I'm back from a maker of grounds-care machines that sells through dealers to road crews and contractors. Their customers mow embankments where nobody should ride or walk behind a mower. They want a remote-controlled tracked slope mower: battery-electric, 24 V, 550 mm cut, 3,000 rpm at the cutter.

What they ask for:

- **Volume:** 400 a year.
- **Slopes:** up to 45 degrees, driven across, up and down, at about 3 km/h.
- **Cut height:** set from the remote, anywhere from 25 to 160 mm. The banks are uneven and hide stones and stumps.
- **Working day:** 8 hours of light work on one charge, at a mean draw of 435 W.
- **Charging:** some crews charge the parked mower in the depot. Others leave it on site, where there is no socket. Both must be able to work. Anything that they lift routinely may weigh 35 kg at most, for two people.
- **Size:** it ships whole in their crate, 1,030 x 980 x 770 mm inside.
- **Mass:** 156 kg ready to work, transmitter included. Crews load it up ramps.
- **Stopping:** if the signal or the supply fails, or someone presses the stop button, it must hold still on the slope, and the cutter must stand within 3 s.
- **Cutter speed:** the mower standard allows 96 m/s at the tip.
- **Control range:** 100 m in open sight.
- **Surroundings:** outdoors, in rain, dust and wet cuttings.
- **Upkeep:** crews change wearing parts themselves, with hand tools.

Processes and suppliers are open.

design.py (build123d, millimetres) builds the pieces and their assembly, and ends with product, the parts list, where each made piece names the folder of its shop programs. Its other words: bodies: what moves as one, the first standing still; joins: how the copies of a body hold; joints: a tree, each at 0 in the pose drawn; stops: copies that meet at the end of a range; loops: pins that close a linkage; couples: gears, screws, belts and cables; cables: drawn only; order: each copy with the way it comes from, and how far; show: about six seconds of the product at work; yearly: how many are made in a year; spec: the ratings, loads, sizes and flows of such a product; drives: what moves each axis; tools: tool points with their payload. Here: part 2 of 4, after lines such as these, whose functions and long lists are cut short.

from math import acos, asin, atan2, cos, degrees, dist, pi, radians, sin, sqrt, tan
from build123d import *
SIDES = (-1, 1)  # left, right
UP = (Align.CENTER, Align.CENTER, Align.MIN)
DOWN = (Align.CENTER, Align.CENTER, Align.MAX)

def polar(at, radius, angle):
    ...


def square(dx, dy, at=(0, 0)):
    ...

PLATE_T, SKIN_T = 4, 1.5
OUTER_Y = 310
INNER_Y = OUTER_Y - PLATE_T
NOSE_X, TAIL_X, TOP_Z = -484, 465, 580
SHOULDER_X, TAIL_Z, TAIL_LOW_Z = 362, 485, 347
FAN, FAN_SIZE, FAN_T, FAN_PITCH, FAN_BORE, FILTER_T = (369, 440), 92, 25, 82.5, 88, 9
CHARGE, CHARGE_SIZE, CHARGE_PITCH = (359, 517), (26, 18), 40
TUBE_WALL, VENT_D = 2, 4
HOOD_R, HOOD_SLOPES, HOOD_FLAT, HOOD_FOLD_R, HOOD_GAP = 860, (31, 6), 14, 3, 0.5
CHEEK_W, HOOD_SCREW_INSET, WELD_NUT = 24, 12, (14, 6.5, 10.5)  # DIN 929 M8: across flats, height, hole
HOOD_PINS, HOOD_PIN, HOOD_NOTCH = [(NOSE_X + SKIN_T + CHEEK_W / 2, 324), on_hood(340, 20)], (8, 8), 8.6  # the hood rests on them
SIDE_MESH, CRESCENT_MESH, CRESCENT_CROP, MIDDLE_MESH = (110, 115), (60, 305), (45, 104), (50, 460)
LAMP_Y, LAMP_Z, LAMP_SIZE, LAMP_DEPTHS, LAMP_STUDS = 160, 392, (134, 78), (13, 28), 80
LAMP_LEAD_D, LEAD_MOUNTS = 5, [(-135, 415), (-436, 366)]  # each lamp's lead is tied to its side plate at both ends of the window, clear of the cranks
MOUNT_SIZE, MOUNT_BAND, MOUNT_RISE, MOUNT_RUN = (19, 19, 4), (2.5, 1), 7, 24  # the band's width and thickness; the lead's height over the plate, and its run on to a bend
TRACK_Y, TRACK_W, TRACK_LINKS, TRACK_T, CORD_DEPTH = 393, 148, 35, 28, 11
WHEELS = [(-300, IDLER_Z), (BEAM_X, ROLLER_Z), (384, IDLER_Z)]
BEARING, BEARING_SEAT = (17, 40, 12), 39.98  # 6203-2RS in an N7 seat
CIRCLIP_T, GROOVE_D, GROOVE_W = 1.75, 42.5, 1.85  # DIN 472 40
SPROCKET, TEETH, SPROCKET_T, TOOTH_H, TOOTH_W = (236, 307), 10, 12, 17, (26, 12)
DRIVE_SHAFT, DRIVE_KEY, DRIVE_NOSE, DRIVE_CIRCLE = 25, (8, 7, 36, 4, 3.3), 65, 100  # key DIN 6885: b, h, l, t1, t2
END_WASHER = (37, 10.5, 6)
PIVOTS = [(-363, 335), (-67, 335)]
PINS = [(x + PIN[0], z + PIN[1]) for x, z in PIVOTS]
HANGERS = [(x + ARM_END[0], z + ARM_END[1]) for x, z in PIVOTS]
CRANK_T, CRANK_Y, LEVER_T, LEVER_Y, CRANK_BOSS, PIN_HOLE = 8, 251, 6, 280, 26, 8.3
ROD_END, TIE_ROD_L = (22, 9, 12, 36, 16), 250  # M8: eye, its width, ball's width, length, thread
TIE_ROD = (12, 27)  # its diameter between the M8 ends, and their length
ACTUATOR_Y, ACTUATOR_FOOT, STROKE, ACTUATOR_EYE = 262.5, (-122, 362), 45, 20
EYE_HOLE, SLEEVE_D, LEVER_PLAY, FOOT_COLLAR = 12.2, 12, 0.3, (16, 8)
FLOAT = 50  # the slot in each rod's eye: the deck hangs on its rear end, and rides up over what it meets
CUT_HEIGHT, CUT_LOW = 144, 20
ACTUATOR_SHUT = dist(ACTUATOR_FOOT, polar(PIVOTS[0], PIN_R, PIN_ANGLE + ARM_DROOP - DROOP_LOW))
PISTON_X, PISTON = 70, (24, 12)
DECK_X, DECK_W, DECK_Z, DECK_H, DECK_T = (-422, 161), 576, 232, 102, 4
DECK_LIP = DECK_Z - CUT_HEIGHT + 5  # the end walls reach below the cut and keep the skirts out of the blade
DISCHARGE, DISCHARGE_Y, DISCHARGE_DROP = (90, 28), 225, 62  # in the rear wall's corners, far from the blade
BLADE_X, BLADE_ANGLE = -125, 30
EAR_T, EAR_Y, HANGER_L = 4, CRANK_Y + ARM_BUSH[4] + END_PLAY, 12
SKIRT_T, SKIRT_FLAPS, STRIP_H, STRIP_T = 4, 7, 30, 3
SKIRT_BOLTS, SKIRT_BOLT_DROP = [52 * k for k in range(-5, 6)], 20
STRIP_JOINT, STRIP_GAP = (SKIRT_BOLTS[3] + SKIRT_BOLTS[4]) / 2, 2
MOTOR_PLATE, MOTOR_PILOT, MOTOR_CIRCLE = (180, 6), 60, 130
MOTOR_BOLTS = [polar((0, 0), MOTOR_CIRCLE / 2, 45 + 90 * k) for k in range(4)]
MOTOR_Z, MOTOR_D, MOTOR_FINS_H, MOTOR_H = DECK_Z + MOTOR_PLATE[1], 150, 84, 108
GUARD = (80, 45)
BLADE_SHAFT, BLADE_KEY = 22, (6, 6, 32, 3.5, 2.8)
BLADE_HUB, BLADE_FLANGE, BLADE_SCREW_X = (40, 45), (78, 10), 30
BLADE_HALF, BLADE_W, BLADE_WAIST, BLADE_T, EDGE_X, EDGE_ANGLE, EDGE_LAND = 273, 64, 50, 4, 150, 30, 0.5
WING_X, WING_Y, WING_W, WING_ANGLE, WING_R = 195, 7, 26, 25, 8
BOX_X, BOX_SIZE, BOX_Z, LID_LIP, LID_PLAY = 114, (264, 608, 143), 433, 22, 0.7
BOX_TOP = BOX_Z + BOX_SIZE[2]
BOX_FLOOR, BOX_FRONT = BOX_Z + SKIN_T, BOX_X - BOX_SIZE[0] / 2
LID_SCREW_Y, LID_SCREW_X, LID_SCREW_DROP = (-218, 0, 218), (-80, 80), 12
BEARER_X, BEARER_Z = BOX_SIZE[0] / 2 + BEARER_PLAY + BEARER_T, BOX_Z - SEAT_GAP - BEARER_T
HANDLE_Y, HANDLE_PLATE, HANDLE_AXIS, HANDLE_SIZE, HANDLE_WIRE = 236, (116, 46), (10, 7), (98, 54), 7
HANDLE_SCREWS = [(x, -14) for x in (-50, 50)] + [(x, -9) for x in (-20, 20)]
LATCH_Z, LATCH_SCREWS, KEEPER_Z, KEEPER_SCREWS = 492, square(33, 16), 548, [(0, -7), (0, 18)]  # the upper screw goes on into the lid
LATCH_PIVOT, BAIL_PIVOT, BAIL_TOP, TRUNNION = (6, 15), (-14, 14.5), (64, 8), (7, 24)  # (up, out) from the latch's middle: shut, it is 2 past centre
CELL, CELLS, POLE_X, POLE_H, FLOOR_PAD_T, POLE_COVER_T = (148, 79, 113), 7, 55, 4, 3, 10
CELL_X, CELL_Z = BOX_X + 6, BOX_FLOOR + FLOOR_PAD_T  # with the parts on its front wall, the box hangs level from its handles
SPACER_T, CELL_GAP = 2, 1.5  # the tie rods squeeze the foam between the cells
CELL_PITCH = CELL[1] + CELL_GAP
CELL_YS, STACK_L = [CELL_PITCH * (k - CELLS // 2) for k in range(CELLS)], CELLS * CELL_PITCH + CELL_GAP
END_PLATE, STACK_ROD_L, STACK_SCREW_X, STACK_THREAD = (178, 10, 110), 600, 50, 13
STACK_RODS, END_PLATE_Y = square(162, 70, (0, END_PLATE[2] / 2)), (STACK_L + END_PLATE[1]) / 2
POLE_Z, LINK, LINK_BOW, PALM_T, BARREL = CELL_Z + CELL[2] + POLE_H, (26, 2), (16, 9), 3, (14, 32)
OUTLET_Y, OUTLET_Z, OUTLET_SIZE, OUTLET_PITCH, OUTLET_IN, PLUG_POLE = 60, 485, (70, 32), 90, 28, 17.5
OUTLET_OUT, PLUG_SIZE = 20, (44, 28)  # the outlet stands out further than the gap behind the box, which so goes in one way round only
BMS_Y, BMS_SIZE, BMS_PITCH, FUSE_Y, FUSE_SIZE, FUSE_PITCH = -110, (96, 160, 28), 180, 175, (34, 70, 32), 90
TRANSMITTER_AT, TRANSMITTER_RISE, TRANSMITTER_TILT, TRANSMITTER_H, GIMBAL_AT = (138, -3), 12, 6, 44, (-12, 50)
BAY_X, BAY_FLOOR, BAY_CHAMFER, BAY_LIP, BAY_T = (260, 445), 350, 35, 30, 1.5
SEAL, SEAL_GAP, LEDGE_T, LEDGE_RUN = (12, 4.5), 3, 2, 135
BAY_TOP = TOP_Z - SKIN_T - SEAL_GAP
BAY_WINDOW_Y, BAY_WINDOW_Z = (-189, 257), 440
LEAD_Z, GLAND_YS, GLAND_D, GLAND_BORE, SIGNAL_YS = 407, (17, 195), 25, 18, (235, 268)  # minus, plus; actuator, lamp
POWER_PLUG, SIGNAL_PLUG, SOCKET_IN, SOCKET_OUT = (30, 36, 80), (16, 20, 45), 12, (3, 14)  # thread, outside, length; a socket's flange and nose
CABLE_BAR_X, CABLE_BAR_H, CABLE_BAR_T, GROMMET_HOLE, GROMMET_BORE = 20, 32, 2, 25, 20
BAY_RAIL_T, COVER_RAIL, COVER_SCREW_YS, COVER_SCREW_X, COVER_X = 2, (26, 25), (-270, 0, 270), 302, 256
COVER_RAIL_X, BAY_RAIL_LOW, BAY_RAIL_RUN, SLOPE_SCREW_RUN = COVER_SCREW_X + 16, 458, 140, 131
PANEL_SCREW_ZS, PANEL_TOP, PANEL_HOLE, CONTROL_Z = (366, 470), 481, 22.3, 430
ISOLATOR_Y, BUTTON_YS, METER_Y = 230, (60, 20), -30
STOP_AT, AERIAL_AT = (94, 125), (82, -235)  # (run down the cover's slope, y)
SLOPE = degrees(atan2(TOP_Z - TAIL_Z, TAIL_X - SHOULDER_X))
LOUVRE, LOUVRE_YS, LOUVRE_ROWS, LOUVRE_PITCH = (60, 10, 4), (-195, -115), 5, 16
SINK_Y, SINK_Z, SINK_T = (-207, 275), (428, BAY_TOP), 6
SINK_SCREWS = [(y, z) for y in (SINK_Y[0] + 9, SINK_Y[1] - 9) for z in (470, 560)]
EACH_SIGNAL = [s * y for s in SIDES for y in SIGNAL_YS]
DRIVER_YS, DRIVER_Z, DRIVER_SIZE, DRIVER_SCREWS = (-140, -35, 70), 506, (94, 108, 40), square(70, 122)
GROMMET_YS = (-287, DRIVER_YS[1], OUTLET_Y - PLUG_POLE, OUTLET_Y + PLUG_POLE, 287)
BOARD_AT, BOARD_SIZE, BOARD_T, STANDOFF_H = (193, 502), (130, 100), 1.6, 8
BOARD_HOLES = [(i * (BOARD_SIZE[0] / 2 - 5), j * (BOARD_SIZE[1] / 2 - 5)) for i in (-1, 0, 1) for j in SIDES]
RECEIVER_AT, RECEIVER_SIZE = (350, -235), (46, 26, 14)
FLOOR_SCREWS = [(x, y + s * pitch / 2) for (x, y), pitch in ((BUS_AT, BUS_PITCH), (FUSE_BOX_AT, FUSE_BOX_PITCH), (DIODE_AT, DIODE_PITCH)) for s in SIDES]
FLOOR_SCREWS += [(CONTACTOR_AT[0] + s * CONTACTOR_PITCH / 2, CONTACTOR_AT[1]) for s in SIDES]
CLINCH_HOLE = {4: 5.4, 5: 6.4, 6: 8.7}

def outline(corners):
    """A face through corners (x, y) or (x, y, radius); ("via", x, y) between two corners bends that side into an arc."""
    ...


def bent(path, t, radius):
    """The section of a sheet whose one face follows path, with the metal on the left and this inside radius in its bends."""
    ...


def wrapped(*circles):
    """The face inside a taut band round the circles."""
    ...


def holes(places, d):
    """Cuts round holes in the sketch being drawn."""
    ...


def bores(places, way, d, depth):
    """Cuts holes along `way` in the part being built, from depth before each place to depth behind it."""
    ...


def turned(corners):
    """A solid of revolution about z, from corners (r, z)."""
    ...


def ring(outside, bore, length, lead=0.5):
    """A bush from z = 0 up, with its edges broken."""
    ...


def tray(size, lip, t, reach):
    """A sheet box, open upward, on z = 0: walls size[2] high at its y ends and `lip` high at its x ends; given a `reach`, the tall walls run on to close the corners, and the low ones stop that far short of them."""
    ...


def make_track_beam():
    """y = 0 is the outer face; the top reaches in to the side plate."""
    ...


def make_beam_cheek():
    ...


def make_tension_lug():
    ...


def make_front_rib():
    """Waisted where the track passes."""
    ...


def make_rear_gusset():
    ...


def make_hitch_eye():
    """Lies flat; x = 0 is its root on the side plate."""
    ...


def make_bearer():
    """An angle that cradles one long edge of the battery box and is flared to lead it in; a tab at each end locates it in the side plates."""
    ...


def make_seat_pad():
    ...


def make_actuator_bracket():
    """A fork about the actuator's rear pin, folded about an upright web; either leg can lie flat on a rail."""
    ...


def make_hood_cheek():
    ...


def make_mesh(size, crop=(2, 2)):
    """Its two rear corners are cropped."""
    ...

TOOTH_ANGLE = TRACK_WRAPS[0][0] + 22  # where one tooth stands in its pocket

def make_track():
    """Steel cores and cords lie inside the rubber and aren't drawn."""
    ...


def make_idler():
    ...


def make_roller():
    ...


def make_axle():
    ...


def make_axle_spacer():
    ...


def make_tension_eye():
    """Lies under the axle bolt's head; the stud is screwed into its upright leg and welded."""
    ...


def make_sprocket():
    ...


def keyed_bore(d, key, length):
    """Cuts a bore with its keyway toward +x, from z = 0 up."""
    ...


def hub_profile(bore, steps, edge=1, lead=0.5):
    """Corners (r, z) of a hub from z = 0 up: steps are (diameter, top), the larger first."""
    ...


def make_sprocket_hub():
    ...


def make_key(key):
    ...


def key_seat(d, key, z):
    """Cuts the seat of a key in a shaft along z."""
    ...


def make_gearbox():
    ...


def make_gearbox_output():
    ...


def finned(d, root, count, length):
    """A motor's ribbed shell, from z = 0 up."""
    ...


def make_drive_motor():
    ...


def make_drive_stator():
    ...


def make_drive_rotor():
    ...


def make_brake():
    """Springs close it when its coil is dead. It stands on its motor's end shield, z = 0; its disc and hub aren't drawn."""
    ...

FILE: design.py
def make_actuator_motor():
    with BuildPart() as motor:
        with BuildSketch(Plane.YZ.offset(43)):
            with Locations((40, 0)):
                Circle(19)
        extrude(amount=72)
        fillet(motor.edges().sort_by(Axis.X)[-1], 4)
        add(Pos(104, 40, 0) * Rot(0, 90, 0) * make_tube(40, 36.4, 1), mode=Mode.SUBTRACT)  # seam of its end cap
    return motor.part


def make_actuator_rod():
    """Its origin, and its eye's, is the pin on which the deck hangs."""
    tail, r = PISTON_X - ACTUATOR_SHUT, ACTUATOR_EYE / 2
    with BuildPart() as rod:
        add(Rot(0, 90, 0) * turned([(0, tail), (PISTON[0] / 2, tail), (PISTON[0] / 2, tail + PISTON[1]), (r, tail + PISTON[1]), (r, -r), (0, -r)]))
    return rod.part


def make_actuator_eye():
    r = ACTUATOR_EYE / 2
    with BuildPart() as eye:
        with BuildSketch():
            add(outline([(-r, -r), (FLOAT + r, -r, r), (FLOAT + r, r, r), (-r, r)]))
            with Locations((FLOAT / 2, 0)):
                SlotCenterToCenter(FLOAT, EYE_HOLE, mode=Mode.SUBTRACT)
        extrude(amount=r, both=True)
    return eye.part


def make_rod_end():
    eye, width, _, length, thread = ROD_END
    with BuildPart() as end:
        Cylinder(eye / 2, width)
        add(Rot(0, 90, 0) * turned([(0, 8), (4.4, 8), (6.25, 14), (6.25, length), (0, length)]))
        with BuildSketch(Plane.YZ.offset(length - 5)):
            RegularPolygon(7, 6, major_radius=False)
        extrude(amount=5)
        Sphere(7.98, mode=Mode.SUBTRACT)
        bores([(length, 0, 0)], (1, 0, 0), 8, thread)
    return end.part


def make_rod_end_ball():
    half = ROD_END[2] / 2
    land = sqrt(7.94**2 - half**2)
    with BuildPart() as ball:
        add(turned([(4, -half), (land, -half), ("via", 7.94, 0), (land, half), (4, half)]))
    return ball.part


def make_tie_rod():
    """Thick between its threaded ends, so that it doesn't buckle."""
    (d, end), r = TIE_ROD, 4
    with BuildPart() as rod:
        add(turned([(0, 0), (r, 0), (r, -end), (d / 2, -end), (d / 2, end - TIE_ROD_L), (r, end - TIE_ROD_L), (r, -TIE_ROD_L), (0, -TIE_ROD_L)]))
    return rod.part


# ---------------------------------------------------------------- deck and blade

DECK_L, DECK_MID = DECK_X[1] - DECK_X[0], sum(DECK_X) / 2


def make_deck():
    """Its origin is the middle of its top face. Its corner welds aren't drawn."""
    with BuildPart() as deck:
        add(Rot(180, 0, 0) * tray((DECK_L, DECK_W, DECK_H), DECK_LIP, DECK_T, 0.5))
        bores([(BLADE_X - DECK_MID, 0, 0)], (0, 0, 1), MOTOR_PILOT + 2, DECK_T)
        bores([(BLADE_X - DECK_MID + x, y, 0) for x, y in MOTOR_BOLTS], (0, 0, 1), 9, DECK_T)
        bores([(s * DECK_L / 2, y, -SKIRT_BOLT_DROP) for s in SIDES for y in SKIRT_BOLTS], (1, 0, 0), 6.6, DECK_T)
        with BuildSketch(Plane.YZ.offset(DECK_L / 2)):
            with Locations(*[(s * DISCHARGE_Y, -DISCHARGE_DROP) for s in SIDES]):
                RectangleRounded(*DISCHARGE, 6)
        extrude(amount=-DECK_T, mode=Mode.SUBTRACT)
    return deck.part


def make_deck_ear():
    """Its origin is its pin."""
    foot = DECK_Z - HANGERS[0][1]
    with BuildPart() as ear:
        with BuildSketch():
            add(outline([(-40, foot), (14, foot), (14, 14, 12), (-12, 14, 12)]))
            holes([(0, 0)], PIN_HOLE)
        extrude(amount=EAR_T)
    return ear.part


def make_motor_plate():
    with BuildPart() as plate:
        with BuildSketch():
            Circle(MOTOR_PLATE[0] / 2)
            holes([(0, 0)], MOTOR_PILOT + 0.4)
            holes(MOTOR_BOLTS, 9)
        extrude(amount=MOTOR_PLATE[1])
    return plate.part


def make_shaft_guard():
    with BuildPart() as guard:
        with BuildSketch():
            Circle(GUARD[0] / 2)
            Circle(GUARD[0] / 2 - TUBE_WALL, mode=Mode.SUBTRACT)
        extrude(amount=GUARD[1])
    return guard.part


def make_skirt():
    """Hangs from its row of bolts at y = 0."""
    top, low, flap, slit = SKIRT_BOLT_DROP - 2, SKIRT_BOLT_DROP - DECK_H, DECK_W / SKIRT_FLAPS, 1.5
    hem = []
    for k in range(1, SKIRT_FLAPS):
        x = k * flap - DECK_W / 2
        hem += [(x - slit, low, 20), (x - slit, -STRIP_H / 2 - 3, slit), (x + slit, -STRIP_H / 2 - 3, slit), (x + slit, low, 20)]
    with BuildPart() as skirt:
        with BuildSketch():
            add(outline([(-DECK_W / 2, top, 1), (-DECK_W / 2, low, 4), *hem, (DECK_W / 2, low, 4), (DECK_W / 2, top, 1)]))
            holes([(y, 0) for y in SKIRT_BOLTS], 6.6)
        extrude(amount=SKIRT_T)
    return skirt.part


def clamp_strip(start, end):
    with BuildPart() as strip:
        with BuildSketch():
            with Locations(((start + end) / 2, 2)):
                RectangleRounded(end - start, STRIP_H, 2)
            holes([(y, 0) for y in SKIRT_BOLTS if start < y < end], 6.6)
        extrude(amount=STRIP_T)
    return strip.part


def make_long_strip():
    return clamp_strip(STRIP_JOINT + STRIP_GAP / 2, DECK_W / 2)


def make_short_strip():
    return clamp_strip(-DECK_W / 2, STRIP_JOINT - STRIP_GAP / 2)


# The blade motor's origin is its flange face.
BLADE_SHOULDER = CUT_HEIGHT + BLADE_T + BLADE_HUB[1] - MOTOR_Z
BLADE_SHAFT_END = CUT_HEIGHT + 1 - MOTOR_Z
MOTOR_GLAND = (MOTOR_D / 2 + 12, MOTOR_FINS_H + 16, 30)  # its end, its height and its diameter


def make_blade_motor():
    with BuildPart() as motor:
        Cylinder(MOTOR_D / 2 + 2, 14, align=UP)
        Cylinder(MOTOR_PILOT / 2, MOTOR_PLATE[1] - 1, align=DOWN)
        add(finned(MOTOR_D, MOTOR_D - 22, 36, MOTOR_FINS_H))
        with Locations((0, 0, 14)):
            Cylinder(59, MOTOR_FINS_H, align=UP, mode=Mode.SUBTRACT)
        bores([(0, 0, 0)], (0, 0, 1), 28.1, 14)
        bores([(x, y, 0) for x, y in MOTOR_BOLTS], (0, 0, 1), 8, 13)
    return motor.part


def make_blade_motor_cap():
    with BuildPart() as cap:
        add(turned([(8.55, MOTOR_H), (MOTOR_D / 2 - 6, MOTOR_H, 6), (MOTOR_D / 2 - 4, MOTOR_FINS_H), (8.55, MOTOR_FINS_H)]))
        with BuildSketch(Plane.YZ.offset(MOTOR_GLAND[0])):
            with Locations((0, MOTOR_GLAND[1])):
                Circle(MOTOR_GLAND[2] / 2)
        extrude(amount=-36)
    return cap.part


def make_blade_stator():
    with BuildPart() as stator:
        add(Pos(0, 0, 22) * ring(118, 73, 54, 3))
    return stator.part


def make_blade_rotor():
    shaft = BLADE_SHAFT / 2 - 0.005
    with BuildPart() as rotor:
        add(turned([(0, BLADE_SHAFT_END), (shaft - 1, BLADE_SHAFT_END), (shaft, BLADE_SHAFT_END + 1), (shaft, BLADE_SHOULDER), (14, BLADE_SHOULDER), (14, 14.1), (18, 14.1), (18, 24), (36, 24), (36, 74),
                    (12, 74), (12, MOTOR_FINS_H - 0.1), (8.5, MOTOR_FINS_H - 0.1), (8.5, MOTOR_H - 1), (7.5, MOTOR_H - 1), (7.5, MOTOR_H + 28), (0, MOTOR_H + 28)]))
        key_seat(BLADE_SHAFT, BLADE_KEY, BLADE_SHOULDER - 22)
        bores([(0, 0, BLADE_SHAFT_END)], (0, 0, 1), 10, 27)
    return rotor.part


BLADE_HUB_STEPS = [BLADE_FLANGE, BLADE_HUB]


def make_blade_hub():
    with BuildPart() as hub:
        add(turned(hub_profile(BLADE_SHAFT, BLADE_HUB_STEPS)))
        keyed_bore(BLADE_SHAFT, BLADE_KEY, BLADE_HUB[1])
        bores([(0, s * BLADE_SCREW_X, 0) for s in SIDES], (0, 0, 1), 8, BLADE_FLANGE[1])
    return hub.part


def make_blade(ground=True):
    """Turns clockwise, seen from above, so that its drag tightens the bolt: each end has its edge in front and its wing behind."""
    edge, waist = BLADE_W / 2, BLADE_WAIST / 2
    half = [(EDGE_X - 20, -waist, 20), (EDGE_X, -edge), (BLADE_HALF, -edge), (BLADE_HALF, 0), (WING_X - 18, 0, 10), (EDGE_X - 10, waist, 30)]
    wing = bent([(0, 0), (WING_Y, 0), polar((WING_Y, 0), WING_W, WING_ANGLE)], BLADE_T, WING_R)
    bevel = outline([(-edge, EDGE_LAND), polar((-edge, EDGE_LAND), 7.5, EDGE_ANGLE), (-edge, 2 * BLADE_T)])
    with BuildPart() as blade:
        with BuildSketch():
            add(outline(half + [(-c[0], -c[1], *c[2:]) for c in half]))
            holes([(0, 0)], BLADE_SHAFT + 0.3)
            holes([(s * BLADE_SCREW_X, 0) for s in SIDES], 8.5)
        extrude(amount=BLADE_T)
        for turn in (0, 180):
            add(Rot(0, 0, turn) * Solid.extrude(Plane.YZ.offset(WING_X) * wing, (BLADE_HALF - WING_X, 0, 0)))
            if ground:
                add(Rot(0, 0, turn) * Solid.extrude(Plane.YZ.offset(EDGE_X - 40) * bevel, (BLADE_HALF, 0, 0)), mode=Mode.SUBTRACT)
    return blade.part


# ---------------------------------------------------------------- battery


def lid_screws(inset):
    """(place, outward way) of the lid's ten screws, from the middle of the box's top, `inset` in from the box's outside."""
    x, y = BOX_SIZE[0] / 2 - inset, BOX_SIZE[1] / 2 - inset
    return [((s * x, at, -LID_SCREW_DROP), (s, 0, 0)) for s in SIDES for at in LID_SCREW_Y] + [((at, s * y, -LID_SCREW_DROP), (0, s, 0)) for s in SIDES for at in LID_SCREW_X]


BOX_STUDS = [y + s * pitch / 2 for y, pitch in ((BMS_Y, BMS_PITCH), (FUSE_Y, FUSE_PITCH)) for s in SIDES]
STACK_SCREWS = square(2 * STACK_SCREW_X, 2 * END_PLATE_Y, (CELL_X, 0))


def make_battery_box():
    """Its origin is the middle of its underside. The reliefs at its lower corners drain and vent it; its corner welds aren't drawn."""
    with BuildPart() as box:
        add(tray(BOX_SIZE, BOX_SIZE[2], SKIN_T, 0.5))
        for (x, y, z), way in lid_screws(0):
            bores([(x, y, z + BOX_SIZE[2])], way, 5.5, SKIN_T)
        for (x, z), d in zip(KEEPER_SCREWS, (CLINCH_HOLE[4], 4.5)):
            bores([(x, s * BOX_SIZE[1] / 2, KEEPER_Z - BOX_Z + z) for s in SIDES], (0, 1, 0), d, SKIN_T)
        bores([(-BOX_SIZE[0] / 2, y, OUTLET_Z - BOX_Z) for y in BOX_STUDS], (1, 0, 0), 5, SKIN_T)
        with BuildSketch():
            with Locations(*[(x - BOX_X, y) for x, y in STACK_SCREWS]):
                SlotCenterToCenter(3, 5.5, rotation=90)  # the stack's length varies with its cells
        extrude(amount=SKIN_T, mode=Mode.SUBTRACT)
        bores([(-BOX_SIZE[0] / 2, OUTLET_Y + s * OUTLET_PITCH / 2, OUTLET_Z - BOX_Z) for s in SIDES], (1, 0, 0), CLINCH_HOLE[5], SKIN_T)
        with BuildSketch(Plane.YZ.offset(-BOX_SIZE[0] / 2)):
            with Locations((OUTLET_Y, OUTLET_Z - BOX_Z)):
                RectangleRounded(OUTLET_SIZE[0] + 1, OUTLET_SIZE[1] + 1, 2)
        extrude(amount=SKIN_T, mode=Mode.SUBTRACT)
    return box.part


def make_battery_lid():
    """Its origin is the middle of its top; its lips lie inside the box. The bead of silicone that closes their seam and corners isn't drawn."""
    inset = SKIN_T + LID_PLAY
    with BuildPart() as lid:
        add(Rot(180, 0, 0) * tray((BOX_SIZE[0] - 2 * inset, BOX_SIZE[1] - 2 * inset, LID_LIP), LID_LIP, SKIN_T, 0))
        for place, way in lid_screws(inset):
            bores([place], way, CLINCH_HOLE[5], SKIN_T)
        bores([(0, s * (BOX_SIZE[1] / 2 - inset), KEEPER_Z + KEEPER_SCREWS[1][1] - BOX_TOP) for s in SIDES], (0, 1, 0), CLINCH_HOLE[4], SKIN_T)
        bores([(x, s * (HANDLE_Y + y), 0) for s in SIDES for x, y in HANDLE_SCREWS], (0, 0, 1), CLINCH_HOLE[5], SKIN_T)
    return lid.part


def make_end_plate():
    """Four tie rods clamp the cells between two of them; each is screwed to the box's floor."""
    with BuildPart() as plate:
        Box(*END_PLATE, align=UP)
        bores([(x, 0, z) for x, z in STACK_RODS], (0, 1, 0), 6.6, END_PLATE[1])
        bores([(s * STACK_SCREW_X, 0, 0) for s in SIDES], (0, 0, 1), 5, STACK_THREAD)
    return plate.part


def pad(length, width, t):
    with BuildPart() as sheet:
        with BuildSketch():
            RectangleRounded(length, width, 3)
        extrude(amount=t)
    return sheet.part


def make_floor_pad():
    return pad(CELL[0], STACK_L - 2, FLOOR_PAD_T)


def make_cell_spacer():
    return pad(CELL[0], CELL[2], SPACER_T)


def make_pole_cover():
    """Keeps a dented lid and the handles' screws off a row of poles."""
    return pad(LINK[0] + 8, (CELLS - 1) * CELL_PITCH + LINK[0], POLE_COVER_T)


def make_cell():
    """The plus pole is at +x."""
    with BuildPart() as cell:
        Box(*CELL, align=UP)
        fillet(cell.edges().filter_by(Axis.Z), 4)
        with Locations(*[(s * POLE_X, 0, CELL[2]) for s in SIDES]):
            Cylinder(9, POLE_H, align=UP)
        bores([(s * POLE_X, 0, CELL[2] + POLE_H) for s in SIDES], (0, 0, 1), 6, 11)
    return cell.part


def make_cell_link():
    """Its bow gives as the cells swell, so that the poles carry no load."""
    (width, t), (half, rise), end = LINK, LINK_BOW, (CELL_PITCH + LINK[0]) / 2
    with BuildPart() as link:
        extrude(Plane.YZ * bent([(-end, 0), (-half, 0), (0, rise), (half, 0), (end, 0)], t, t), width / 2, both=True)
        fillet(link.edges().filter_by(Axis.Z).filter_by(lambda edge: abs(edge.center().Y) > CELL_PITCH / 2), 6)
        bores([(0, s * CELL_PITCH / 2, 0) for s in SIDES], (0, 0, 1), 7, t)
    return link.part


def make_cable_lug():
    """A crimped ring lug; its barrel points to -x."""
    with BuildPart() as lug:
        extrude(wrapped((0, 0, 8), (-16, 0, 6)), PALM_T)
        with BuildSketch(Plane.YZ.offset(-14)):
            with Locations((0, BARREL[0] / 2)):
                Circle(BARREL[0] / 2)
        extrude(amount=14 - BARREL[1])
        bores([(0, 0, 0)], (0, 0, 1), 6.4, PALM_T)
    return lug.part


def make_footed_case(size, pitch):
    """A bought case that stands on z = 0, with a foot for an M5 screw at each end along y."""
    with BuildPart() as case:
        Box(*size, align=UP)
        chamfer(case.edges().group_by(Axis.Z)[-1], 2)
        extrude(wrapped((0, -pitch / 2, 8), (0, pitch / 2, 8)), 3)
        bores([(0, s * pitch / 2, 0) for s in SIDES], (0, 0, 1), 5.5, 3)
    return case.part


def make_battery_outlet():
    with BuildPart() as outlet:
        with BuildSketch():
            RectangleRounded(OUTLET_PITCH + 14, OUTLET_SIZE[1] + 10, 5)
            holes([(s * OUTLET_PITCH / 2, 0) for s in SIDES], 5.5)
        extrude(amount=3)
        with BuildSketch(Plane.XY.offset(-OUTLET_IN)):
            RectangleRounded(*OUTLET_SIZE, 2)
        extrude(amount=OUTLET_IN + OUTLET_OUT)
    return outlet.part


def make_battery_plug():
    """Angled: its leads leave downward."""
    with BuildPart() as plug:
        with Locations((0, (OUTLET_SIZE[1] - PLUG_SIZE[0]) / 2, OUTLET_OUT)):
            Box(OUTLET_SIZE[0], *PLUG_SIZE, align=UP)
        fillet(plug.edges().filter_by(Axis.X), 4)
    return plug.part


# A handle's origin is the middle of its plate; its bail folds toward +y.
def make_handle_plate():
    y, z = HANDLE_AXIS
    with BuildPart() as plate:
        with BuildSketch():
            RectangleRounded(*HANDLE_PLATE, 6)
            holes(HANDLE_SCREWS, 5.5)
        extrude(amount=2)
        extrude(Plane.YZ * outline([(y - 7, 2), (y + 7, 2), (y + 6, z + 6, 5), (y - 6, z + 6, 5)]), HANDLE_SIZE[0] / 2 - 10.2, both=True)
        with Locations(*[(s * HANDLE_SIZE[0] / 2, y - HANDLE_WIRE / 2 - 1.5, 2) for s in SIDES]):
            Box(10, 3, 16, align=UP)  # stops for the raised bail
        bores([(0, y, z)], (1, 0, 0), HANDLE_WIRE + 0.2, HANDLE_SIZE[0] / 2 - 10)
    return plate.part


def wire_loop(corners, d, radius, close=False):
    with BuildPart() as wire:
        with BuildLine() as path:
            FilletPolyline(*corners, radius=radius, close=close)
        with BuildSketch(Plane(path.wire() @ 0, z_dir=path.wire() % 0)):
            Circle(d / 2)
        sweep(path=path.wire())
    return wire.part


def make_handle_bail():
    (y, z), x = HANDLE_AXIS, HANDLE_SIZE[0] / 2
    return wire_loop([(-20, y, z), (-x, y, z), (-x, y + HANDLE_SIZE[1], z), (x, y + HANDLE_SIZE[1], z), (x, y, z), (20, y, z)], HANDLE_WIRE, 10)


def make_handle_grip():
    with BuildPart() as grip:
        add(Pos(-37, HANDLE_AXIS[0] + HANDLE_SIZE[1], HANDLE_AXIS[1]) * Rot(0, 90, 0) * ring(2 * HANDLE_AXIS[1], HANDLE_WIRE, 74, 1))
    return grip.part


# A latch's origin is the middle of its base: y points up, z out from the side plate.
def make_latch_base():
    with BuildPart() as base:
        with BuildSketch():
            RectangleRounded(42, 28, 4)
            holes(LATCH_SCREWS, 4.5)
        extrude(amount=2)
        for x in (-6.1, 4.6):
            extrude(Plane.YZ.offset(x) * outline([(-6, 2), (13, 2), (12, 21, 5), (0, 21, 5)]), 1.5, dir=(1, 0, 0))
        add(Solid.make_cylinder(2, 12, Plane((-6, *LATCH_PIVOT), z_dir=(1, 0, 0))))
    return base.part


def make_latch_lever():
    with BuildPart() as lever:
        extrude(Plane.YZ * wrapped((-12, 6, 4), (*LATCH_PIVOT, 5), (-22, 20, 3)), 4.5, both=True)  # its heel stops on the base
        extrude(Plane.YZ * wrapped((-22, 20, 3), (-52, 24, 3)), 4.5, both=True)
        bores([(0, *LATCH_PIVOT)], (1, 0, 0), 4.1, 5)
        bores([(0, *BAIL_PIVOT)], (1, 0, 0), TRUNNION[0] + 0.1, 5)
    return lever.part


def make_latch_grip():
    with BuildPart() as grip:
        extrude(Plane.YZ * wrapped((-31, 21.2, 5.5), (-53, 24.1, 5)), 7.5, both=True)
        fillet(grip.faces().filter_by(Axis.X).edges(), 2)
        add(make_latch_lever(), mode=Mode.SUBTRACT)
    return grip.part


def make_latch_bail():
    """A threaded U-bolt through a trunnion, where four nuts set its pull; all as one."""
    x, way = 8.3, Vector(0, BAIL_TOP[0] - BAIL_PIVOT[0], BAIL_TOP[1] - BAIL_PIVOT[1]).normalized()
    legs = [Vector(s * x, *BAIL_PIVOT) for s in SIDES]
    with BuildPart() as bail:
        add(wire_loop([legs[0] - way * 12, (-x, *BAIL_TOP), (x, *BAIL_TOP), legs[1] - way * 12], 4, 3.5))
        add(Solid.make_cylinder(TRUNNION[0] / 2, TRUNNION[1], Plane((-TRUNNION[1] / 2, *BAIL_PIVOT), z_dir=(1, 0, 0))))
        add([Plane(leg + way * (3 * k), x_dir=(1, 0, 0), z_dir=way * k) * Rot(0, 0, 30) * hexagon(7, 3.2) for leg in legs for k in SIDES])
    return bail.part


def make_latch_keeper():
    """Its origin lies on the box's end wall."""
    seat, out = LATCH_Z + BAIL_TOP[0] - 2 - KEEPER_Z, OUTER_Y + BAIL_TOP[1] - BOX_SIZE[1] / 2
    with BuildPart() as keeper:
        with BuildSketch():
            with Locations((0, 6)):
                RectangleRounded(16, 38, 5)
            holes(KEEPER_SCREWS, 4.5)
        extrude(amount=2)
        extrude(Plane.YZ * outline([(-1, 2), (seat, 2), (seat, out + 2), (seat + 5, out + 2), (seat + 5, out + 6, 1.5), (seat - 4, out + 6, 4)]), 4, both=True)
    return keeper.part


# The transmitter's origin is the middle of its back; its carrying bar points to -x.
def under_transmitter(x):
    """The height, in its own frame, of the face that it lies on."""
    return x * tan(radians(TRANSMITTER_TILT)) - TRANSMITTER_RISE / cos(radians(TRANSMITTER_TILT))


SHOULDER = ((-68, 42), (-62, 88))
SHOULDER_MID, SHOULDER_RUN = Vector(SHOULDER[0]) * 0.55 + Vector(SHOULDER[1]) * 0.45, Vector(SHOULDER[1]) - Vector(SHOULDER[0])


def make_transmitter():
    half = [(-84, 26, 10), (*SHOULDER[0], 20), (*SHOULDER[1], 22), (40, 90, 60), (78, 80, 16)]
    with BuildPart() as case:
        extrude(outline(half + [(x, -y, r) for x, y, r in half[::-1]]), TRANSMITTER_H)
        chamfer(case.edges().group_by(Axis.Z)[-1], 6)
        chamfer(case.edges().group_by(Axis.Z)[0], 4)
        with Locations(*[(GIMBAL_AT[0], s * GIMBAL_AT[1], TRANSMITTER_H - 1) for s in SIDES]):
            Cylinder(30, 3, align=UP)
        with Locations((50, 0, TRANSMITTER_H - 1)):
            Box(38, 112, 3, align=UP)
        with Locations(*[(50, s * 47, TRANSMITTER_H + 2) for s in SIDES]):
            with GridLocations(11, 1, 3, 1):
                Box(8, 10, 2, align=UP)  # menu keys
        with Locations((-14, 0, TRANSMITTER_H - 1)):
            Box(36, 24, 4, align=UP)  # power switch and strap eye
        with Locations(*[(x, s * 91, TRANSMITTER_H / 2) for x in (4, 14, 24, 34) for s in SIDES]):
            Box(2, 5, 26, mode=Mode.SUBTRACT)  # grip ribs
        extrude(Plane.XZ * outline([(-58, 1), (-44, under_transmitter(-44), 6), (62, under_transmitter(62), 4), (70, 1)]), 40, both=True)  # battery hump
    return case.part


def make_transmitter_gimbal():
    with BuildPart() as gimbal:
        add(turned([(0, 0), (26, 0), (26, 1), ("via", 14, 3), (0, 4)]))
    return gimbal.part


def make_transmitter_stick():
    with BuildPart() as stick:
        add(turned([(0, 0), (2.5, 0), (2.5, 10), (4, 10), (4, 26), (3, 27), (0, 27)]))
    return stick.part


def make_transmitter_knob():
    with BuildPart() as knob:
        Cone(6, 5, 13, align=UP)
    return knob.part


def make_transmitter_toggle():
    with BuildPart() as toggle:
        add(turned([(0, 0), (4.5, 0), (4.5, 4), (1.5, 5), (2, 19), (0, 20)]))
    return toggle.part


def make_transmitter_display():
    with BuildPart() as display:
        Box(30, 72, 0.8, align=UP)
    return display.part


def make_transmitter_bar():
    reach = -104
    low = under_transmitter(reach) + 3
    with BuildPart() as bar:
        add(wire_loop([(-52, -46, 2), (reach, -46, low), (reach, 46, low), (-52, 46, 2)], 4, 6))
        add(make_transmitter(), mode=Mode.SUBTRACT)
    return bar.part


# ---------------------------------------------------------------- rear bay


def on_slope(run, depth=0):
    """The place that lies `run` down the bay cover's slope and `depth` under its skin."""
    return polar(polar((SHOULDER_X, TOP_Z), run, -SLOPE), -depth, 90 - SLOPE)


def slope_place(run, y, depth=0):
    """Its z stands off the cover."""
    (x, z), (dx, dz) = on_slope(run, depth), polar((0, 0), 1, 90 - SLOPE)
    return Location(Plane((x, y, z), x_dir=(0, 1, 0), z_dir=(dx, 0, dz)))


def slope_bores(places, d):
    """Cuts holes square to the slope at (run, y), through the cover and what lies against it."""
    for run, y in places:
        place = Plane(slope_place(run, y))
        bores([place.origin], place.z_dir, d, SKIN_T + BAY_RAIL_T + 1)


def under_cover(depth, front):
    """The cover's line at a depth under its skin, from the lower end of the ledges forward."""
    return [on_slope(LEDGE_RUN, depth), (SHOULDER_X - depth * tan(radians(SLOPE / 2)), TOP_Z - depth), (front, TOP_Z - depth)]


def make_bay_tray():
    front, rear = BAY_X
    with BuildPart() as bay:
        extrude(Plane.XZ * bent([(front, BAY_TOP), (front, BAY_FLOOR + BAY_CHAMFER), (front + BAY_CHAMFER, BAY_FLOOR), (rear, BAY_FLOOR), (rear, BAY_FLOOR + BAY_LIP)], BAY_T, BAY_T), INNER_Y, both=True)
        extrude(Plane.YZ.offset(front) * outline([(BAY_WINDOW_Y[0], TOP_Z), (BAY_WINDOW_Y[0], BAY_WINDOW_Z, 6), (BAY_WINDOW_Y[1], BAY_WINDOW_Z, 6), (BAY_WINDOW_Y[1], TOP_Z)]), BAY_T, dir=(1, 0, 0), mode=Mode.SUBTRACT)
        for ys, d in ((GLAND_YS, GLAND_D), (DRIVER_YS, POWER_PLUG[0]), (EACH_SIGNAL, SIGNAL_PLUG[0])):
            bores([(front, y, LEAD_Z) for y in ys], (1, 0, 0), d + 0.3, BAY_T)
        bores([(front, y, z) for y, z in SINK_SCREWS], (1, 0, 0), 5.5, BAY_T)
        bores([(rear, y, PANEL_SCREW_ZS[0]) for y in COVER_SCREW_YS], (1, 0, 0), CLINCH_HOLE[6], BAY_T)
        bores([(x, y, BAY_FLOOR) for x, y in FLOOR_SCREWS], (0, 0, 1), CLINCH_HOLE[5], BAY_T)
        bores([(rear - 15, s * (INNER_Y - 15), BAY_FLOOR) for s in SIDES], (0, 0, 1), 6, BAY_T)  # drains
    return bay.part


def make_cable_bar():
    """Hangs under the front bearer and carries the leads that leave the bay. They are laid in from below, plugs and all, and slit grommets hold them."""
    with BuildPart() as bar:
        with BuildSketch():
            with Locations((0, BEARER_Z - CABLE_BAR_H / 2)):
                Rectangle(2 * INNER_Y, CABLE_BAR_H)
            holes([(y, LEAD_Z) for y in GROMMET_YS], GROMMET_HOLE)
            with Locations(*[(y, LEAD_Z - CABLE_BAR_H / 2) for y in GROMMET_YS]):
                Rectangle(GROMMET_BORE + 0.5, CABLE_BAR_H, mode=Mode.SUBTRACT)
        extrude(amount=CABLE_BAR_T)
    return bar.part


def make_seal_ledge():
    """Welded along a side plate, under the cover's edge; what water gets onto it runs off behind the rear panel."""
    with BuildPart() as ledge:
        extrude(Plane.XZ * bent(under_cover(SKIN_T + SEAL_GAP, BAY_X[0] + BAY_T), LEDGE_T, LEDGE_T), SEAL[0] / 2, both=True)
    return ledge.part


SEAL_X, SEAL_Y = BAY_X[0] + 3, INNER_Y - HOOD_GAP - SEAL[0] / 2


def make_side_seal():
    with BuildPart() as seal:
        extrude(Plane.XZ * bent(under_cover(SKIN_T, SEAL_X - SEAL[0] / 2), SEAL[1], 1), SEAL[0] / 2, both=True)
    return seal.part

def make_front_seal():
    """Lies on the edges of the bulkhead and the driver plate."""
    with BuildPart() as seal:
        Box(SEAL[0], 2 * SEAL_Y - SEAL[0], SEAL[1], align=DOWN)
    return seal.part


def folded_rail(section, x, low, high):
    """A rail that stops short of the seals; its web, whose front is at x, runs on under the ledges to the side plates."""
    add(Solid.extrude(Plane.XZ.offset(SEAL_Y - SEAL[0] / 2 - 1) * bent(section, BAY_RAIL_T, BAY_RAIL_T), (0, 2 * SEAL_Y - SEAL[0] - 2, 0)))
    add(Solid.make_box(BAY_RAIL_T, 2 * INNER_Y, high - low, Plane((x, -INNER_Y, low))))


def make_bay_rail():
    """Holds the top of the rear panel and, under the eave, the lower edge of the cover."""
    x = BAY_X[1] - BAY_RAIL_T
    fold = TOP_Z - (x - SHOULDER_X) * tan(radians(SLOPE)) - SKIN_T / cos(radians(SLOPE))
    with BuildPart() as rail:
        folded_rail([on_slope(BAY_RAIL_RUN, SKIN_T), (x, fold), (x, BAY_RAIL_LOW)], x, BAY_RAIL_LOW, fold - 14)
        bores([(x, y, PANEL_SCREW_ZS[1]) for y in COVER_SCREW_YS], (1, 0, 0), CLINCH_HOLE[6], BAY_RAIL_T)
        slope_bores([(SLOPE_SCREW_RUN, y) for y in COVER_SCREW_YS], CLINCH_HOLE[6])
    return rail.part


ACCESS_YS, ACCESS_Z, ACCESS_D = [y + u for y in DRIVER_YS for u, v in DRIVER_SCREWS if v > 0], DRIVER_Z + DRIVER_SCREWS[-1][1], 10


def make_cover_rail():
    """Through the holes in its web a screwdriver reaches the motor drivers' upper screws."""
    x, top = COVER_RAIL_X, TOP_Z - SKIN_T
    with BuildPart() as rail:
        folded_rail([(x, top - COVER_RAIL[1]), (x, top), (x - COVER_RAIL[0], top)], x - BAY_RAIL_T, top - COVER_RAIL[1], top - 8)
        bores([(COVER_SCREW_X, y, top) for y in COVER_SCREW_YS], (0, 0, 1), CLINCH_HOLE[6], BAY_RAIL_T)
        bores([(x, y, ACCESS_Z) for y in ACCESS_YS], (1, 0, 0), ACCESS_D, BAY_RAIL_T)
    return rail.part


def make_bay_cover():
    with BuildPart() as cover:
        extrude(Plane.XZ * bent([(TAIL_X, TAIL_Z), (SHOULDER_X, TOP_Z), (COVER_X, TOP_Z)], SKIN_T, SKIN_T), INNER_Y - HOOD_GAP, both=True)
        bores([(COVER_SCREW_X, y, TOP_Z) for y in COVER_SCREW_YS], (0, 0, 1), 6.6, SKIN_T)
        slope_bores([(SLOPE_SCREW_RUN, y) for y in COVER_SCREW_YS], 6.6)
        slope_bores([STOP_AT, AERIAL_AT], PANEL_HOLE)
    return cover.part


# The fans blow in through their filters, and the air leaves by the louvres.
LOUVRES = [(y, sum(PANEL_SCREW_ZS) / 2 + LOUVRE_PITCH * (k - LOUVRE_ROWS // 2)) for y in LOUVRE_YS for k in range(LOUVRE_ROWS)]
CONTROL_YS = (ISOLATOR_Y, *BUTTON_YS, METER_Y)
PANEL_SCREWS = [(y, z) for z in PANEL_SCREW_ZS for y in COVER_SCREW_YS]


def louvre_hood(base):
    """The solid under a louvre's skin: open at its lower edge, running out to the other three."""
    (length, width, high), crest = LOUVRE, LOUVRE[0] / 2 - LOUVRE[2]
    low, top = [(s * length / 2, -width / 2, base) for s in SIDES], [(s * crest, -width / 2, base + high) for s in SIDES]
    back = [(s * length / 2, width / 2, base) for s in SIDES]
    sides = [(*low, *back[::-1]), (*low, *top[::-1]), (*top, *back[::-1]), (low[0], top[0], back[0]), (low[1], top[1], back[1])]
    return Solid(Shell([Face(Wire.make_polygon(side)) for side in sides])).fix()


def make_rear_panel():
    with BuildPart() as panel:
        with BuildSketch():
            with Locations((0, (PANEL_TOP + BAY_FLOOR) / 2)):
                Rectangle(2 * (INNER_Y - HOOD_GAP), PANEL_TOP - BAY_FLOOR)
            holes(PANEL_SCREWS, 6.6)
            holes([(y, CONTROL_Z) for y in CONTROL_YS], PANEL_HOLE)
        extrude(amount=SKIN_T)
        with Locations(*LOUVRES):
            add(louvre_hood(SKIN_T))
            add(louvre_hood(0), mode=Mode.SUBTRACT)
    return panel.part


SINK_M5 = SINK_SCREWS + [(y + u, DRIVER_Z + v) for y in DRIVER_YS for u, v in DRIVER_SCREWS]
SINK_M3 = [(BOARD_AT[0] + u, BOARD_AT[1] + v) for u, v in BOARD_HOLES]


def make_driver_plate():
    """Closes the bulkhead's window, bedded in sealant, and takes the drivers' heat out of the bay."""
    with BuildPart() as plate:
        with BuildSketch():
            with Locations((sum(SINK_Y) / 2, sum(SINK_Z) / 2)):
                RectangleRounded(SINK_Y[1] - SINK_Y[0], SINK_Z[1] - SINK_Z[0], 4)
            holes(SINK_M5, 5)
            holes(SINK_M3, 3)
        extrude(amount=SINK_T)
    return plate.part


def make_control_board():
    with BuildPart() as board:
        with BuildSketch():
            Rectangle(*BOARD_SIZE)
            holes(BOARD_HOLES, 3.2)
        extrude(amount=BOARD_T)
    return board.part


def make_motor_driver():
    width, length, high = DRIVER_SIZE
    with BuildPart() as driver:
        with BuildSketch():
            RectangleRounded(width, length + 26, 4)
            holes(DRIVER_SCREWS, 5.5)
        extrude(amount=3)
        Box(*DRIVER_SIZE, align=UP)
        with Locations(*[(s * x, 0, high) for x in (26, 33, 40) for s in SIDES]):
            Box(4, length, 12, mode=Mode.SUBTRACT)
    return driver.part


def make_fan():
    """Frame, struts and rotor as one."""
    with BuildPart() as fan:
        with BuildSketch():
            RectangleRounded(FAN_SIZE, FAN_SIZE, 5)
            holes([(0, 0)], FAN_BORE)
            holes(square(FAN_PITCH, FAN_PITCH), 4.3)
        extrude(amount=FAN_T)
        Cylinder(18.5, FAN_T - 2, align=UP)
        with PolarLocations(0, 2, 0, 180):
            Box(FAN_BORE + 2, 4, 3, align=UP)
        with Locations((0, 0, 13)):
            with PolarLocations(29, 7):
                Box(25, 17, 1.2, rotation=(50, 0, 0))
    return fan.part


def make_fan_filter():
    with BuildPart() as cover:
        with BuildSketch():
            RectangleRounded(FAN_SIZE + 5, FAN_SIZE + 5, 6)
            holes(square(FAN_PITCH, FAN_PITCH), 4.5)
        extrude(amount=FILTER_T)
        with BuildSketch(Plane.XY.offset(FILTER_T)):
            RectangleRounded(74, 74, 4)
        extrude(amount=-1.5, mode=Mode.SUBTRACT)
        with BuildSketch():
            with GridLocations(1, 4, 1, 17):
                Rectangle(68, 1.2)
        extrude(amount=FILTER_T, mode=Mode.SUBTRACT)
    return cover.part


CHARGE_POCKET = (CHARGE_SIZE[0] - 3, CHARGE_SIZE[1] - 3, 8)


def make_charge_socket():
    """Its face lies behind the side plate, toward +z. Its contacts are sleeves, sunk in the floor of its pocket."""
    with BuildPart() as socket:
        extrude(wrapped((-CHARGE_PITCH / 2, 0, 6), (0, -3, 11), (CHARGE_PITCH / 2, 0, 6), (0, 3, 11)), -8)
        Box(CHARGE_SIZE[0] + 2, CHARGE_SIZE[1] + 2, 22, align=DOWN)
        Box(*CHARGE_POCKET, align=DOWN, mode=Mode.SUBTRACT)
        bores([(s * 6, 0, -CHARGE_POCKET[2]) for s in SIDES], (0, 0, 1), 4, 11)
        bores([(0, s * 4, -CHARGE_POCKET[2]) for s in SIDES], (0, 0, 1), 2, 11)  # the charger's plug bridges these two
        bores([(s * CHARGE_PITCH / 2, 0, 0) for s in SIDES], (0, 0, 1), 4, 8)
    return socket.part


def make_socket_cap():
    """Lies sunk in the side plate, with a rib to pull it by; its tether isn't drawn."""
    with BuildPart() as cap:
        Box(CHARGE_POCKET[0] + 0.3, CHARGE_POCKET[1] + 0.3, CHARGE_POCKET[2] - 2, align=DOWN)
        with BuildSketch():
            RectangleRounded(CHARGE_SIZE[0] - 1, CHARGE_SIZE[1] - 1, 3.5)
        extrude(amount=1.5)
        Box(14, 2.5, PLATE_T + 1, align=UP)
    return cap.part


def make_wall_socket(d, outside, _):
    """Its flange seals on z = 0; a ring nut holds it from behind, and its plug screws onto its nose."""
    flange, nose = SOCKET_OUT
    with BuildPart() as socket:
        add(turned([(0, -SOCKET_IN), (d / 2 - 0.7, -SOCKET_IN), (d / 2, 0.7 - SOCKET_IN), (d / 2, 0), (outside / 2, 0), (outside / 2, flange), (d / 2, flange), (d / 2, nose - 0.7), (d / 2 - 0.7, nose), (0, nose)]))
    return socket.part


def make_plug(d, outside, length, depth):
    """From its mouth at z = 0 to where its cable leaves; coupling ring and body as one."""
    r = outside / 2
    with BuildPart() as plug:
        add(turned([(d / 2, 0), (r, 0, 0.5), (r, 0.3 * length), (r - 1.5, 0.3 * length), (r - 1.5, 0.8 * length), (0.7 * r, length), (0, length), (0, depth), (d / 2, depth)]))
    return plug.part


def make_panel_unit(collar, rise, depth):
    """A device for a 22 mm hole; its collar seats on z = 0."""
    with BuildPart() as unit:
        add(turned([(0, rise), (collar / 2 - 2, rise), (collar / 2, rise - 2), (collar / 2, 0), (11, 0), (11, -14), (10, -15), (10, -depth), (0, -depth)]))
    return unit.part


def make_stop_head():
    with BuildPart() as head:
        add(turned([(0, 6), (10, 6), (10, 11), (20, 11, 1), (20, 21, 7), (0, 23)]))
    return head.part


def make_button_cap():
    with BuildPart() as cap:
        add(turned([(0, 6), (9.5, 6), (9.5, 9, 1.5), (0, 9)]))
    return cap.part


def make_isolator():
    """Goes in from behind the panel, whose back is at z = 0."""
    with BuildPart() as isolator:
        Cylinder(11, 8, align=UP)
        Cylinder(27, 34, align=DOWN)
        with Locations(*[(0, s * 15, -34) for s in SIDES]):
            Cylinder(6, 10, align=DOWN)
    return isolator.part


def make_isolator_key():
    with BuildPart() as key:
        with Locations((0, 0, 8)):
            Cylinder(8, 3, align=UP)
            Box(6, 19, 12, align=UP)
    return key.part


def make_receiver():
    with BuildPart() as receiver:
        Box(*RECEIVER_SIZE, align=UP)
        chamfer(receiver.edges().group_by(Axis.Z)[-1], 2)
    return receiver.part


# ---------------------------------------------------------------- standard parts

HEX = {3: (5.5, 2), 4: (7, 2.8), 5: (8, 3.5), 6: (10, 4), 8: (13, 5.3), 10: (16, 6.4)}  # across flats, head height
PAN = {3: (5.6, 2.4), 4: (8, 3.1), 5: (9.5, 3.7), 6: (12, 4.6), 8: (16, 6)}  # head diameter, height
FLANGED = {8: (13, 8.1, 18, 1.2), 12: (16, 11.5, 26.6, 1.8)}  # DIN 6921: across flats, height, flange, its edge
LOCK_NUT_H = {4: 5, 5: 6.2, 6: 7, 8: 9.2}
NUT_H = {6: 5.2, 8: 6.8}


def hexagon(flats, height):
    """A hexagon from z = 0 up, its top corners chamfered."""
    with BuildPart() as head:
        with BuildSketch():
            RegularPolygon(flats / 2, 6, major_radius=False)
        extrude(amount=height)
        add(turned([(0, 0), (flats, 0), (flats, height - 0.3 * flats), (flats / 2 - 0.2, height), (0, height)] if height > 0.3 * flats else [(0, 0), (flats, 0), (flats, height), (0, height)]), mode=Mode.INTERSECT)
    return head.part


def shank(d, length):
    return turned([(0, 0), (d / 2, 0), (d / 2, 0.5 - length), (d / 2 - 0.5, -length), (0, -length)])


def make_hex_bolt(d, length):
    with BuildPart() as bolt:
        add([hexagon(*HEX[d]), shank(d, length)])
    return bolt.part


def make_flange_bolt(d, length):
    flats, height, flange, edge = FLANGED[d]
    with BuildPart() as bolt:
        add([hexagon(flats, height), shank(d, length), turned([(0, 0), (flange / 2, 0), (flange / 2, edge), (flats / 2 - 0.5, 2 * edge), (0, 2 * edge)])])
    return bolt.part


def make_pan_screw(d, length):
    head, height = PAN[d]
    with BuildPart() as screw:
        add([turned([(0, 0), (head / 2, 0), (head / 2, height, 0.55 * height), (0, height)]), shank(d, length)])
        with Locations((0, 0, height)):
            with PolarLocations(0, 2, 0, 180):
                Box(0.5 * head, 0.11 * head, height, mode=Mode.SUBTRACT)
    return screw.part


def make_nut(d, flats, height):
    with BuildPart() as nut:
        add(hexagon(flats, height))
        bores([(0, 0, 0)], (0, 0, 1), d, height)
    return nut.part


def make_lock_nut(d):
    with BuildPart() as nut:
        add(hexagon(HEX[d][0], 0.72 * LOCK_NUT_H[d]))
        Cylinder(0.46 * HEX[d][0], LOCK_NUT_H[d], align=UP)
        bores([(0, 0, 0)], (0, 0, 1), d, LOCK_NUT_H[d])
    return nut.part


def make_flange_nut(d, flats, flange):
    with BuildPart() as nut:
        add([hexagon(flats, d), turned([(0, 0), (flange / 2, 0), (flange / 2, 0.15 * d), (flats / 2 - 0.5, 0.3 * d), (0, 0.3 * d)])])
        bores([(0, 0, 0)], (0, 0, 1), d, d)
    return nut.part


def make_clinch_nut(d, body, height=2):
    with BuildPart() as nut:
        add(turned([(d / 2, height), (body / 2, height), (body / 2, 0), (CLINCH_HOLE[d] / 2, 0), (CLINCH_HOLE[d] / 2, -0.9), (d / 2, -0.9)]))
    return nut.part


def make_weld_nut():
    flats, height, hole = WELD_NUT
    with BuildPart() as nut:
        add(hexagon(flats, height))
        Cylinder(hole / 2 - 0.1, 0.9, align=DOWN)
        bores([(0, 0, 0)], (0, 0, 1), 8, height)
    return nut.part


def make_rod(d, length, align=DOWN):
    with BuildPart() as rod:
        Cylinder(d / 2, length, align=align)
    return rod.part


def make_tube(outside, bore, length):
    with BuildPart() as tube:
        add(turned([(bore / 2, 0), (outside / 2, 0), (outside / 2, length), (bore / 2, length)]))
    return tube.part


def make_flanged_bush(bore, outside, length, flange, t):
    """Its outside is s7, for an H7 seat."""
    r = outside / 2 + 0.02
    with BuildPart() as bush:
        add(turned([(bore / 2, t), (flange / 2, t), (flange / 2, 0), (r, 0), (r, t - length + 0.4), (r - 0.4, t - length), (bore / 2, t - length)]))
    return bush.part


def make_outer_ring():
    """With its two seals."""
    outside, width = BEARING[1] / 2, BEARING[2]
    with BuildPart() as race:
        add(turned([(12.25, 0.3), (16.5, 0.3), (16.5, 0), (outside, 0), (outside, width), (16.5, width), (16.5, width - 0.3), (12.25, width - 0.3)]))
    return race.part


def make_inner_ring():
    with BuildPart() as race:
        add(ring(24.4, BEARING[0], BEARING[2], 0.4))
    return race.part


def make_circlip():
    with BuildPart() as clip:
        with BuildSketch():
            Circle(GROOVE_D / 2)
            holes([(0, -0.5)], GROOVE_D - 6.8)
            with Locations((0, -GROOVE_D / 2)):
                Rectangle(7, 12, mode=Mode.SUBTRACT)
        extrude(amount=CIRCLIP_T)
    return clip.part


def make_standoff():
    with BuildPart() as standoff:
        add([hexagon(HEX[3][0], STANDOFF_H), shank(3, SINK_T)])
        bores([(0, 0, STANDOFF_H)], (0, 0, 1), 3, 6)
    return standoff.part


def make_gland():
    """M25 x 1.5; sealing ring, body, seal and dome nut as one."""
    r = GLAND_D / 2
    with BuildPart() as gland:
        add(turned([(0, -10), (r - 0.7, -10), (r, -9.3), (r, 0), (r + 2.4, 0), (r + 2.4, 1), (r + 0.6, 1), (r + 0.6, 20), (r + 2, 20), (r + 2, 32, 4), (0, 32)]))
        add([Pos(0, 0, z) * hexagon(GLAND_D + 5, height) for z, height in ((1, 6), (8, 12.5))])
        bores([(0, 0, 0)], (0, 0, 1), GLAND_BORE, 32)
    return gland.part


def make_grommet():
    """Its slit isn't drawn."""
    hole, bore, t = GROMMET_HOLE / 2, GROMMET_BORE / 2, CABLE_BAR_T
    with BuildPart() as grommet:
        add(turned([(bore, 2), (hole + 2.5, 2, 1), (hole + 2.5, 0), (hole, 0), (hole, -t), (hole + 2.5, -t), (hole + 2.5, -t - 2, 1), (bore, -t - 2)]))
    return grommet.part


def make_cable_tie():
    """Mount and tie as one, drawn tight round a lead along x."""
    with BuildPart() as tie:
        Box(*MOUNT_SIZE, align=UP)
        with Locations((0, 0, MOUNT_RISE)):
            Cylinder(LAMP_LEAD_D / 2 + MOUNT_BAND[1], MOUNT_BAND[0], rotation=(0, 90, 0))
        bores([(0, 0, MOUNT_RISE)], (1, 0, 0), LAMP_LEAD_D, MOUNT_BAND[0])
    return tie.part


# ---------------------------------------------------------------- places


def facing(at, way, across=None):
    """A piece's z points along `way`."""
    return Location(Plane(at, x_dir=across or ((0, way[0], 0) if way[0] else (1, 0, 0)), z_dir=way))


def outward(place, y, side):
    """At (x, z) in the side view and y from the middle; the piece's z points away from the middle."""
    return facing((place[0], side * y, place[1]), (0, side, 0))


def inward(place, y, side):
    return facing((place[0], side * y, place[1]), (0, -side, 0))


def mounted(place, y, side):
    """Like outward, with the piece's y up."""
    return facing((place[0], side * y, place[1]), (0, side, 0), (-side, 0, 0))


def upright(place, y, t, side):
    """A plate drawn in the side view, its outer face y from the middle."""
    return facing((place[0], y if side > 0 else t - y, place[1]), (0, -1, 0))


def rearward(x, y, z):
    return facing((x, y, z), (1, 0, 0))


def forward(x, y, z):
    return facing((x, y, z), (-1, 0, 0))


def hanging(x, y, z):
    return facing((x, y, z), (0, 0, -1))


def actuator_place(pin, side):
    return facing((pin[0], side * ACTUATOR_Y, pin[1]), (0, 1, 0), (PINS[0][0] - ACTUATOR_FOOT[0], 0, PINS[0][1] - ACTUATOR_FOOT[1]))


def toothed(y, side):
    """On the sprocket's axis, with x toward a tooth."""
    return facing((SPROCKET[0], side * y, SPROCKET[1]), (0, side, 0), (cos(radians(TOOTH_ANGLE)), 0, sin(radians(TOOTH_ANGLE))))


ORIGIN = (0, 0)
EACH_WHEEL = [(wheel_at, s) for s in SIDES for wheel_at in WHEELS]
EACH_BEARING = [facing((x, s * TRACK_Y, z), (0, k * s, 0)) for (x, z), s in EACH_WHEEL for k in SIDES]
EACH_IDLER = [(WHEELS[1 + end], end, s) for s in SIDES for end in SIDES]
EACH_PIVOT = [(pivot, s) for s in SIDES for pivot in PIVOTS]
EACH_PIN = [(pin, s) for s in SIDES for pin in PINS]
EACH_HANGER = [(hanger, s) for s in SIDES for hanger in HANGERS]
DECK_ENDS = [lambda out, y=0: forward(DECK_X[0] - out, y, DECK_Z - SKIRT_BOLT_DROP), lambda out, y=0: rearward(DECK_X[1] + out, y, DECK_Z - SKIRT_BOLT_DROP)]
HANDLES = [Location((BOX_X, s * HANDLE_Y, BOX_TOP), (0, 0, 90 - 90 * s)) for s in SIDES]
LATCHES = [mounted((BOX_X, LATCH_Z), OUTER_Y, s) for s in SIDES]
KEEPERS = [mounted((BOX_X, KEEPER_Z), BOX_SIZE[1] / 2, s) for s in SIDES]
LAMPS = [forward(NOSE_X, s * LAMP_Y, LAMP_Z) for s in SIDES]
LUGS = [Location((CELL_X + s * POLE_X, s * CELL_YS[-1], POLE_Z), (0, 0, turn)) for s, turn in zip(SIDES, (30, -30))]  # minus, plus
LID = Pos(BOX_X, 0, BOX_TOP)
OUTLET = forward(BOX_FRONT, OUTLET_Y, OUTLET_Z)
BLADE = Location((BLADE_X, 0, 0), (0, 0, BLADE_ANGLE))
TRANSMITTER = Pos(*TRANSMITTER_AT, BOX_TOP + TRANSMITTER_RISE) * Rot(0, TRANSMITTER_TILT, 0)
PANEL_X, BAY_Z = BAY_X[1] + SKIN_T, BAY_FLOOR + BAY_T
FLIP = Rot(180, 0, 0)
SLOPE_OUT = tuple(Plane(slope_place(0, 0)).z_dir)
RAIL_NUTS = [*[hanging(COVER_SCREW_X, y, TOP_Z - SKIN_T - BAY_RAIL_T) for y in COVER_SCREW_YS], *[slope_place(SLOPE_SCREW_RUN, y, SKIN_T + BAY_RAIL_T) * FLIP for y in COVER_SCREW_YS],
             *[forward(BAY_X[1] - t, y, z) for z, t in zip(PANEL_SCREW_ZS[::-1], (BAY_RAIL_T, BAY_T)) for y in COVER_SCREW_YS]]
PLUG_X = BAY_X[0] - SOCKET_OUT[0] - 1

if __name__ == "__main__":
    track, beam, beam_cheek, lug, rib, gusset, hitch_eye = make_track(), make_track_beam(), make_beam_cheek(), make_tension_lug(), make_front_rib(), make_rear_gusset(), make_hitch_eye()
    bearer, seat_pad, bracket, hood_pin, hood_cheek, side_mesh = make_bearer(), make_seat_pad(), make_actuator_bracket(), make_rod(*HOOD_PIN, UP), make_hood_cheek(), make_mesh(SIDE_MESH)
    idler, roller, axle, axle_spacer, eye = make_idler(), make_roller(), make_axle(), make_axle_spacer(), make_tension_eye()
    outer_ring, inner_ring, circlip = make_outer_ring(), make_inner_ring(), make_circlip()
    sprocket, sprocket_hub, drive_key, end_washer = make_sprocket(), make_sprocket_hub(), make_key(DRIVE_KEY), make_tube(*END_WASHER)
    gearbox, output, drive_motor, drive_stator, drive_rotor, brake = make_gearbox(), make_gearbox_output(), make_drive_motor(), make_drive_stator(), make_drive_rotor(), make_brake()
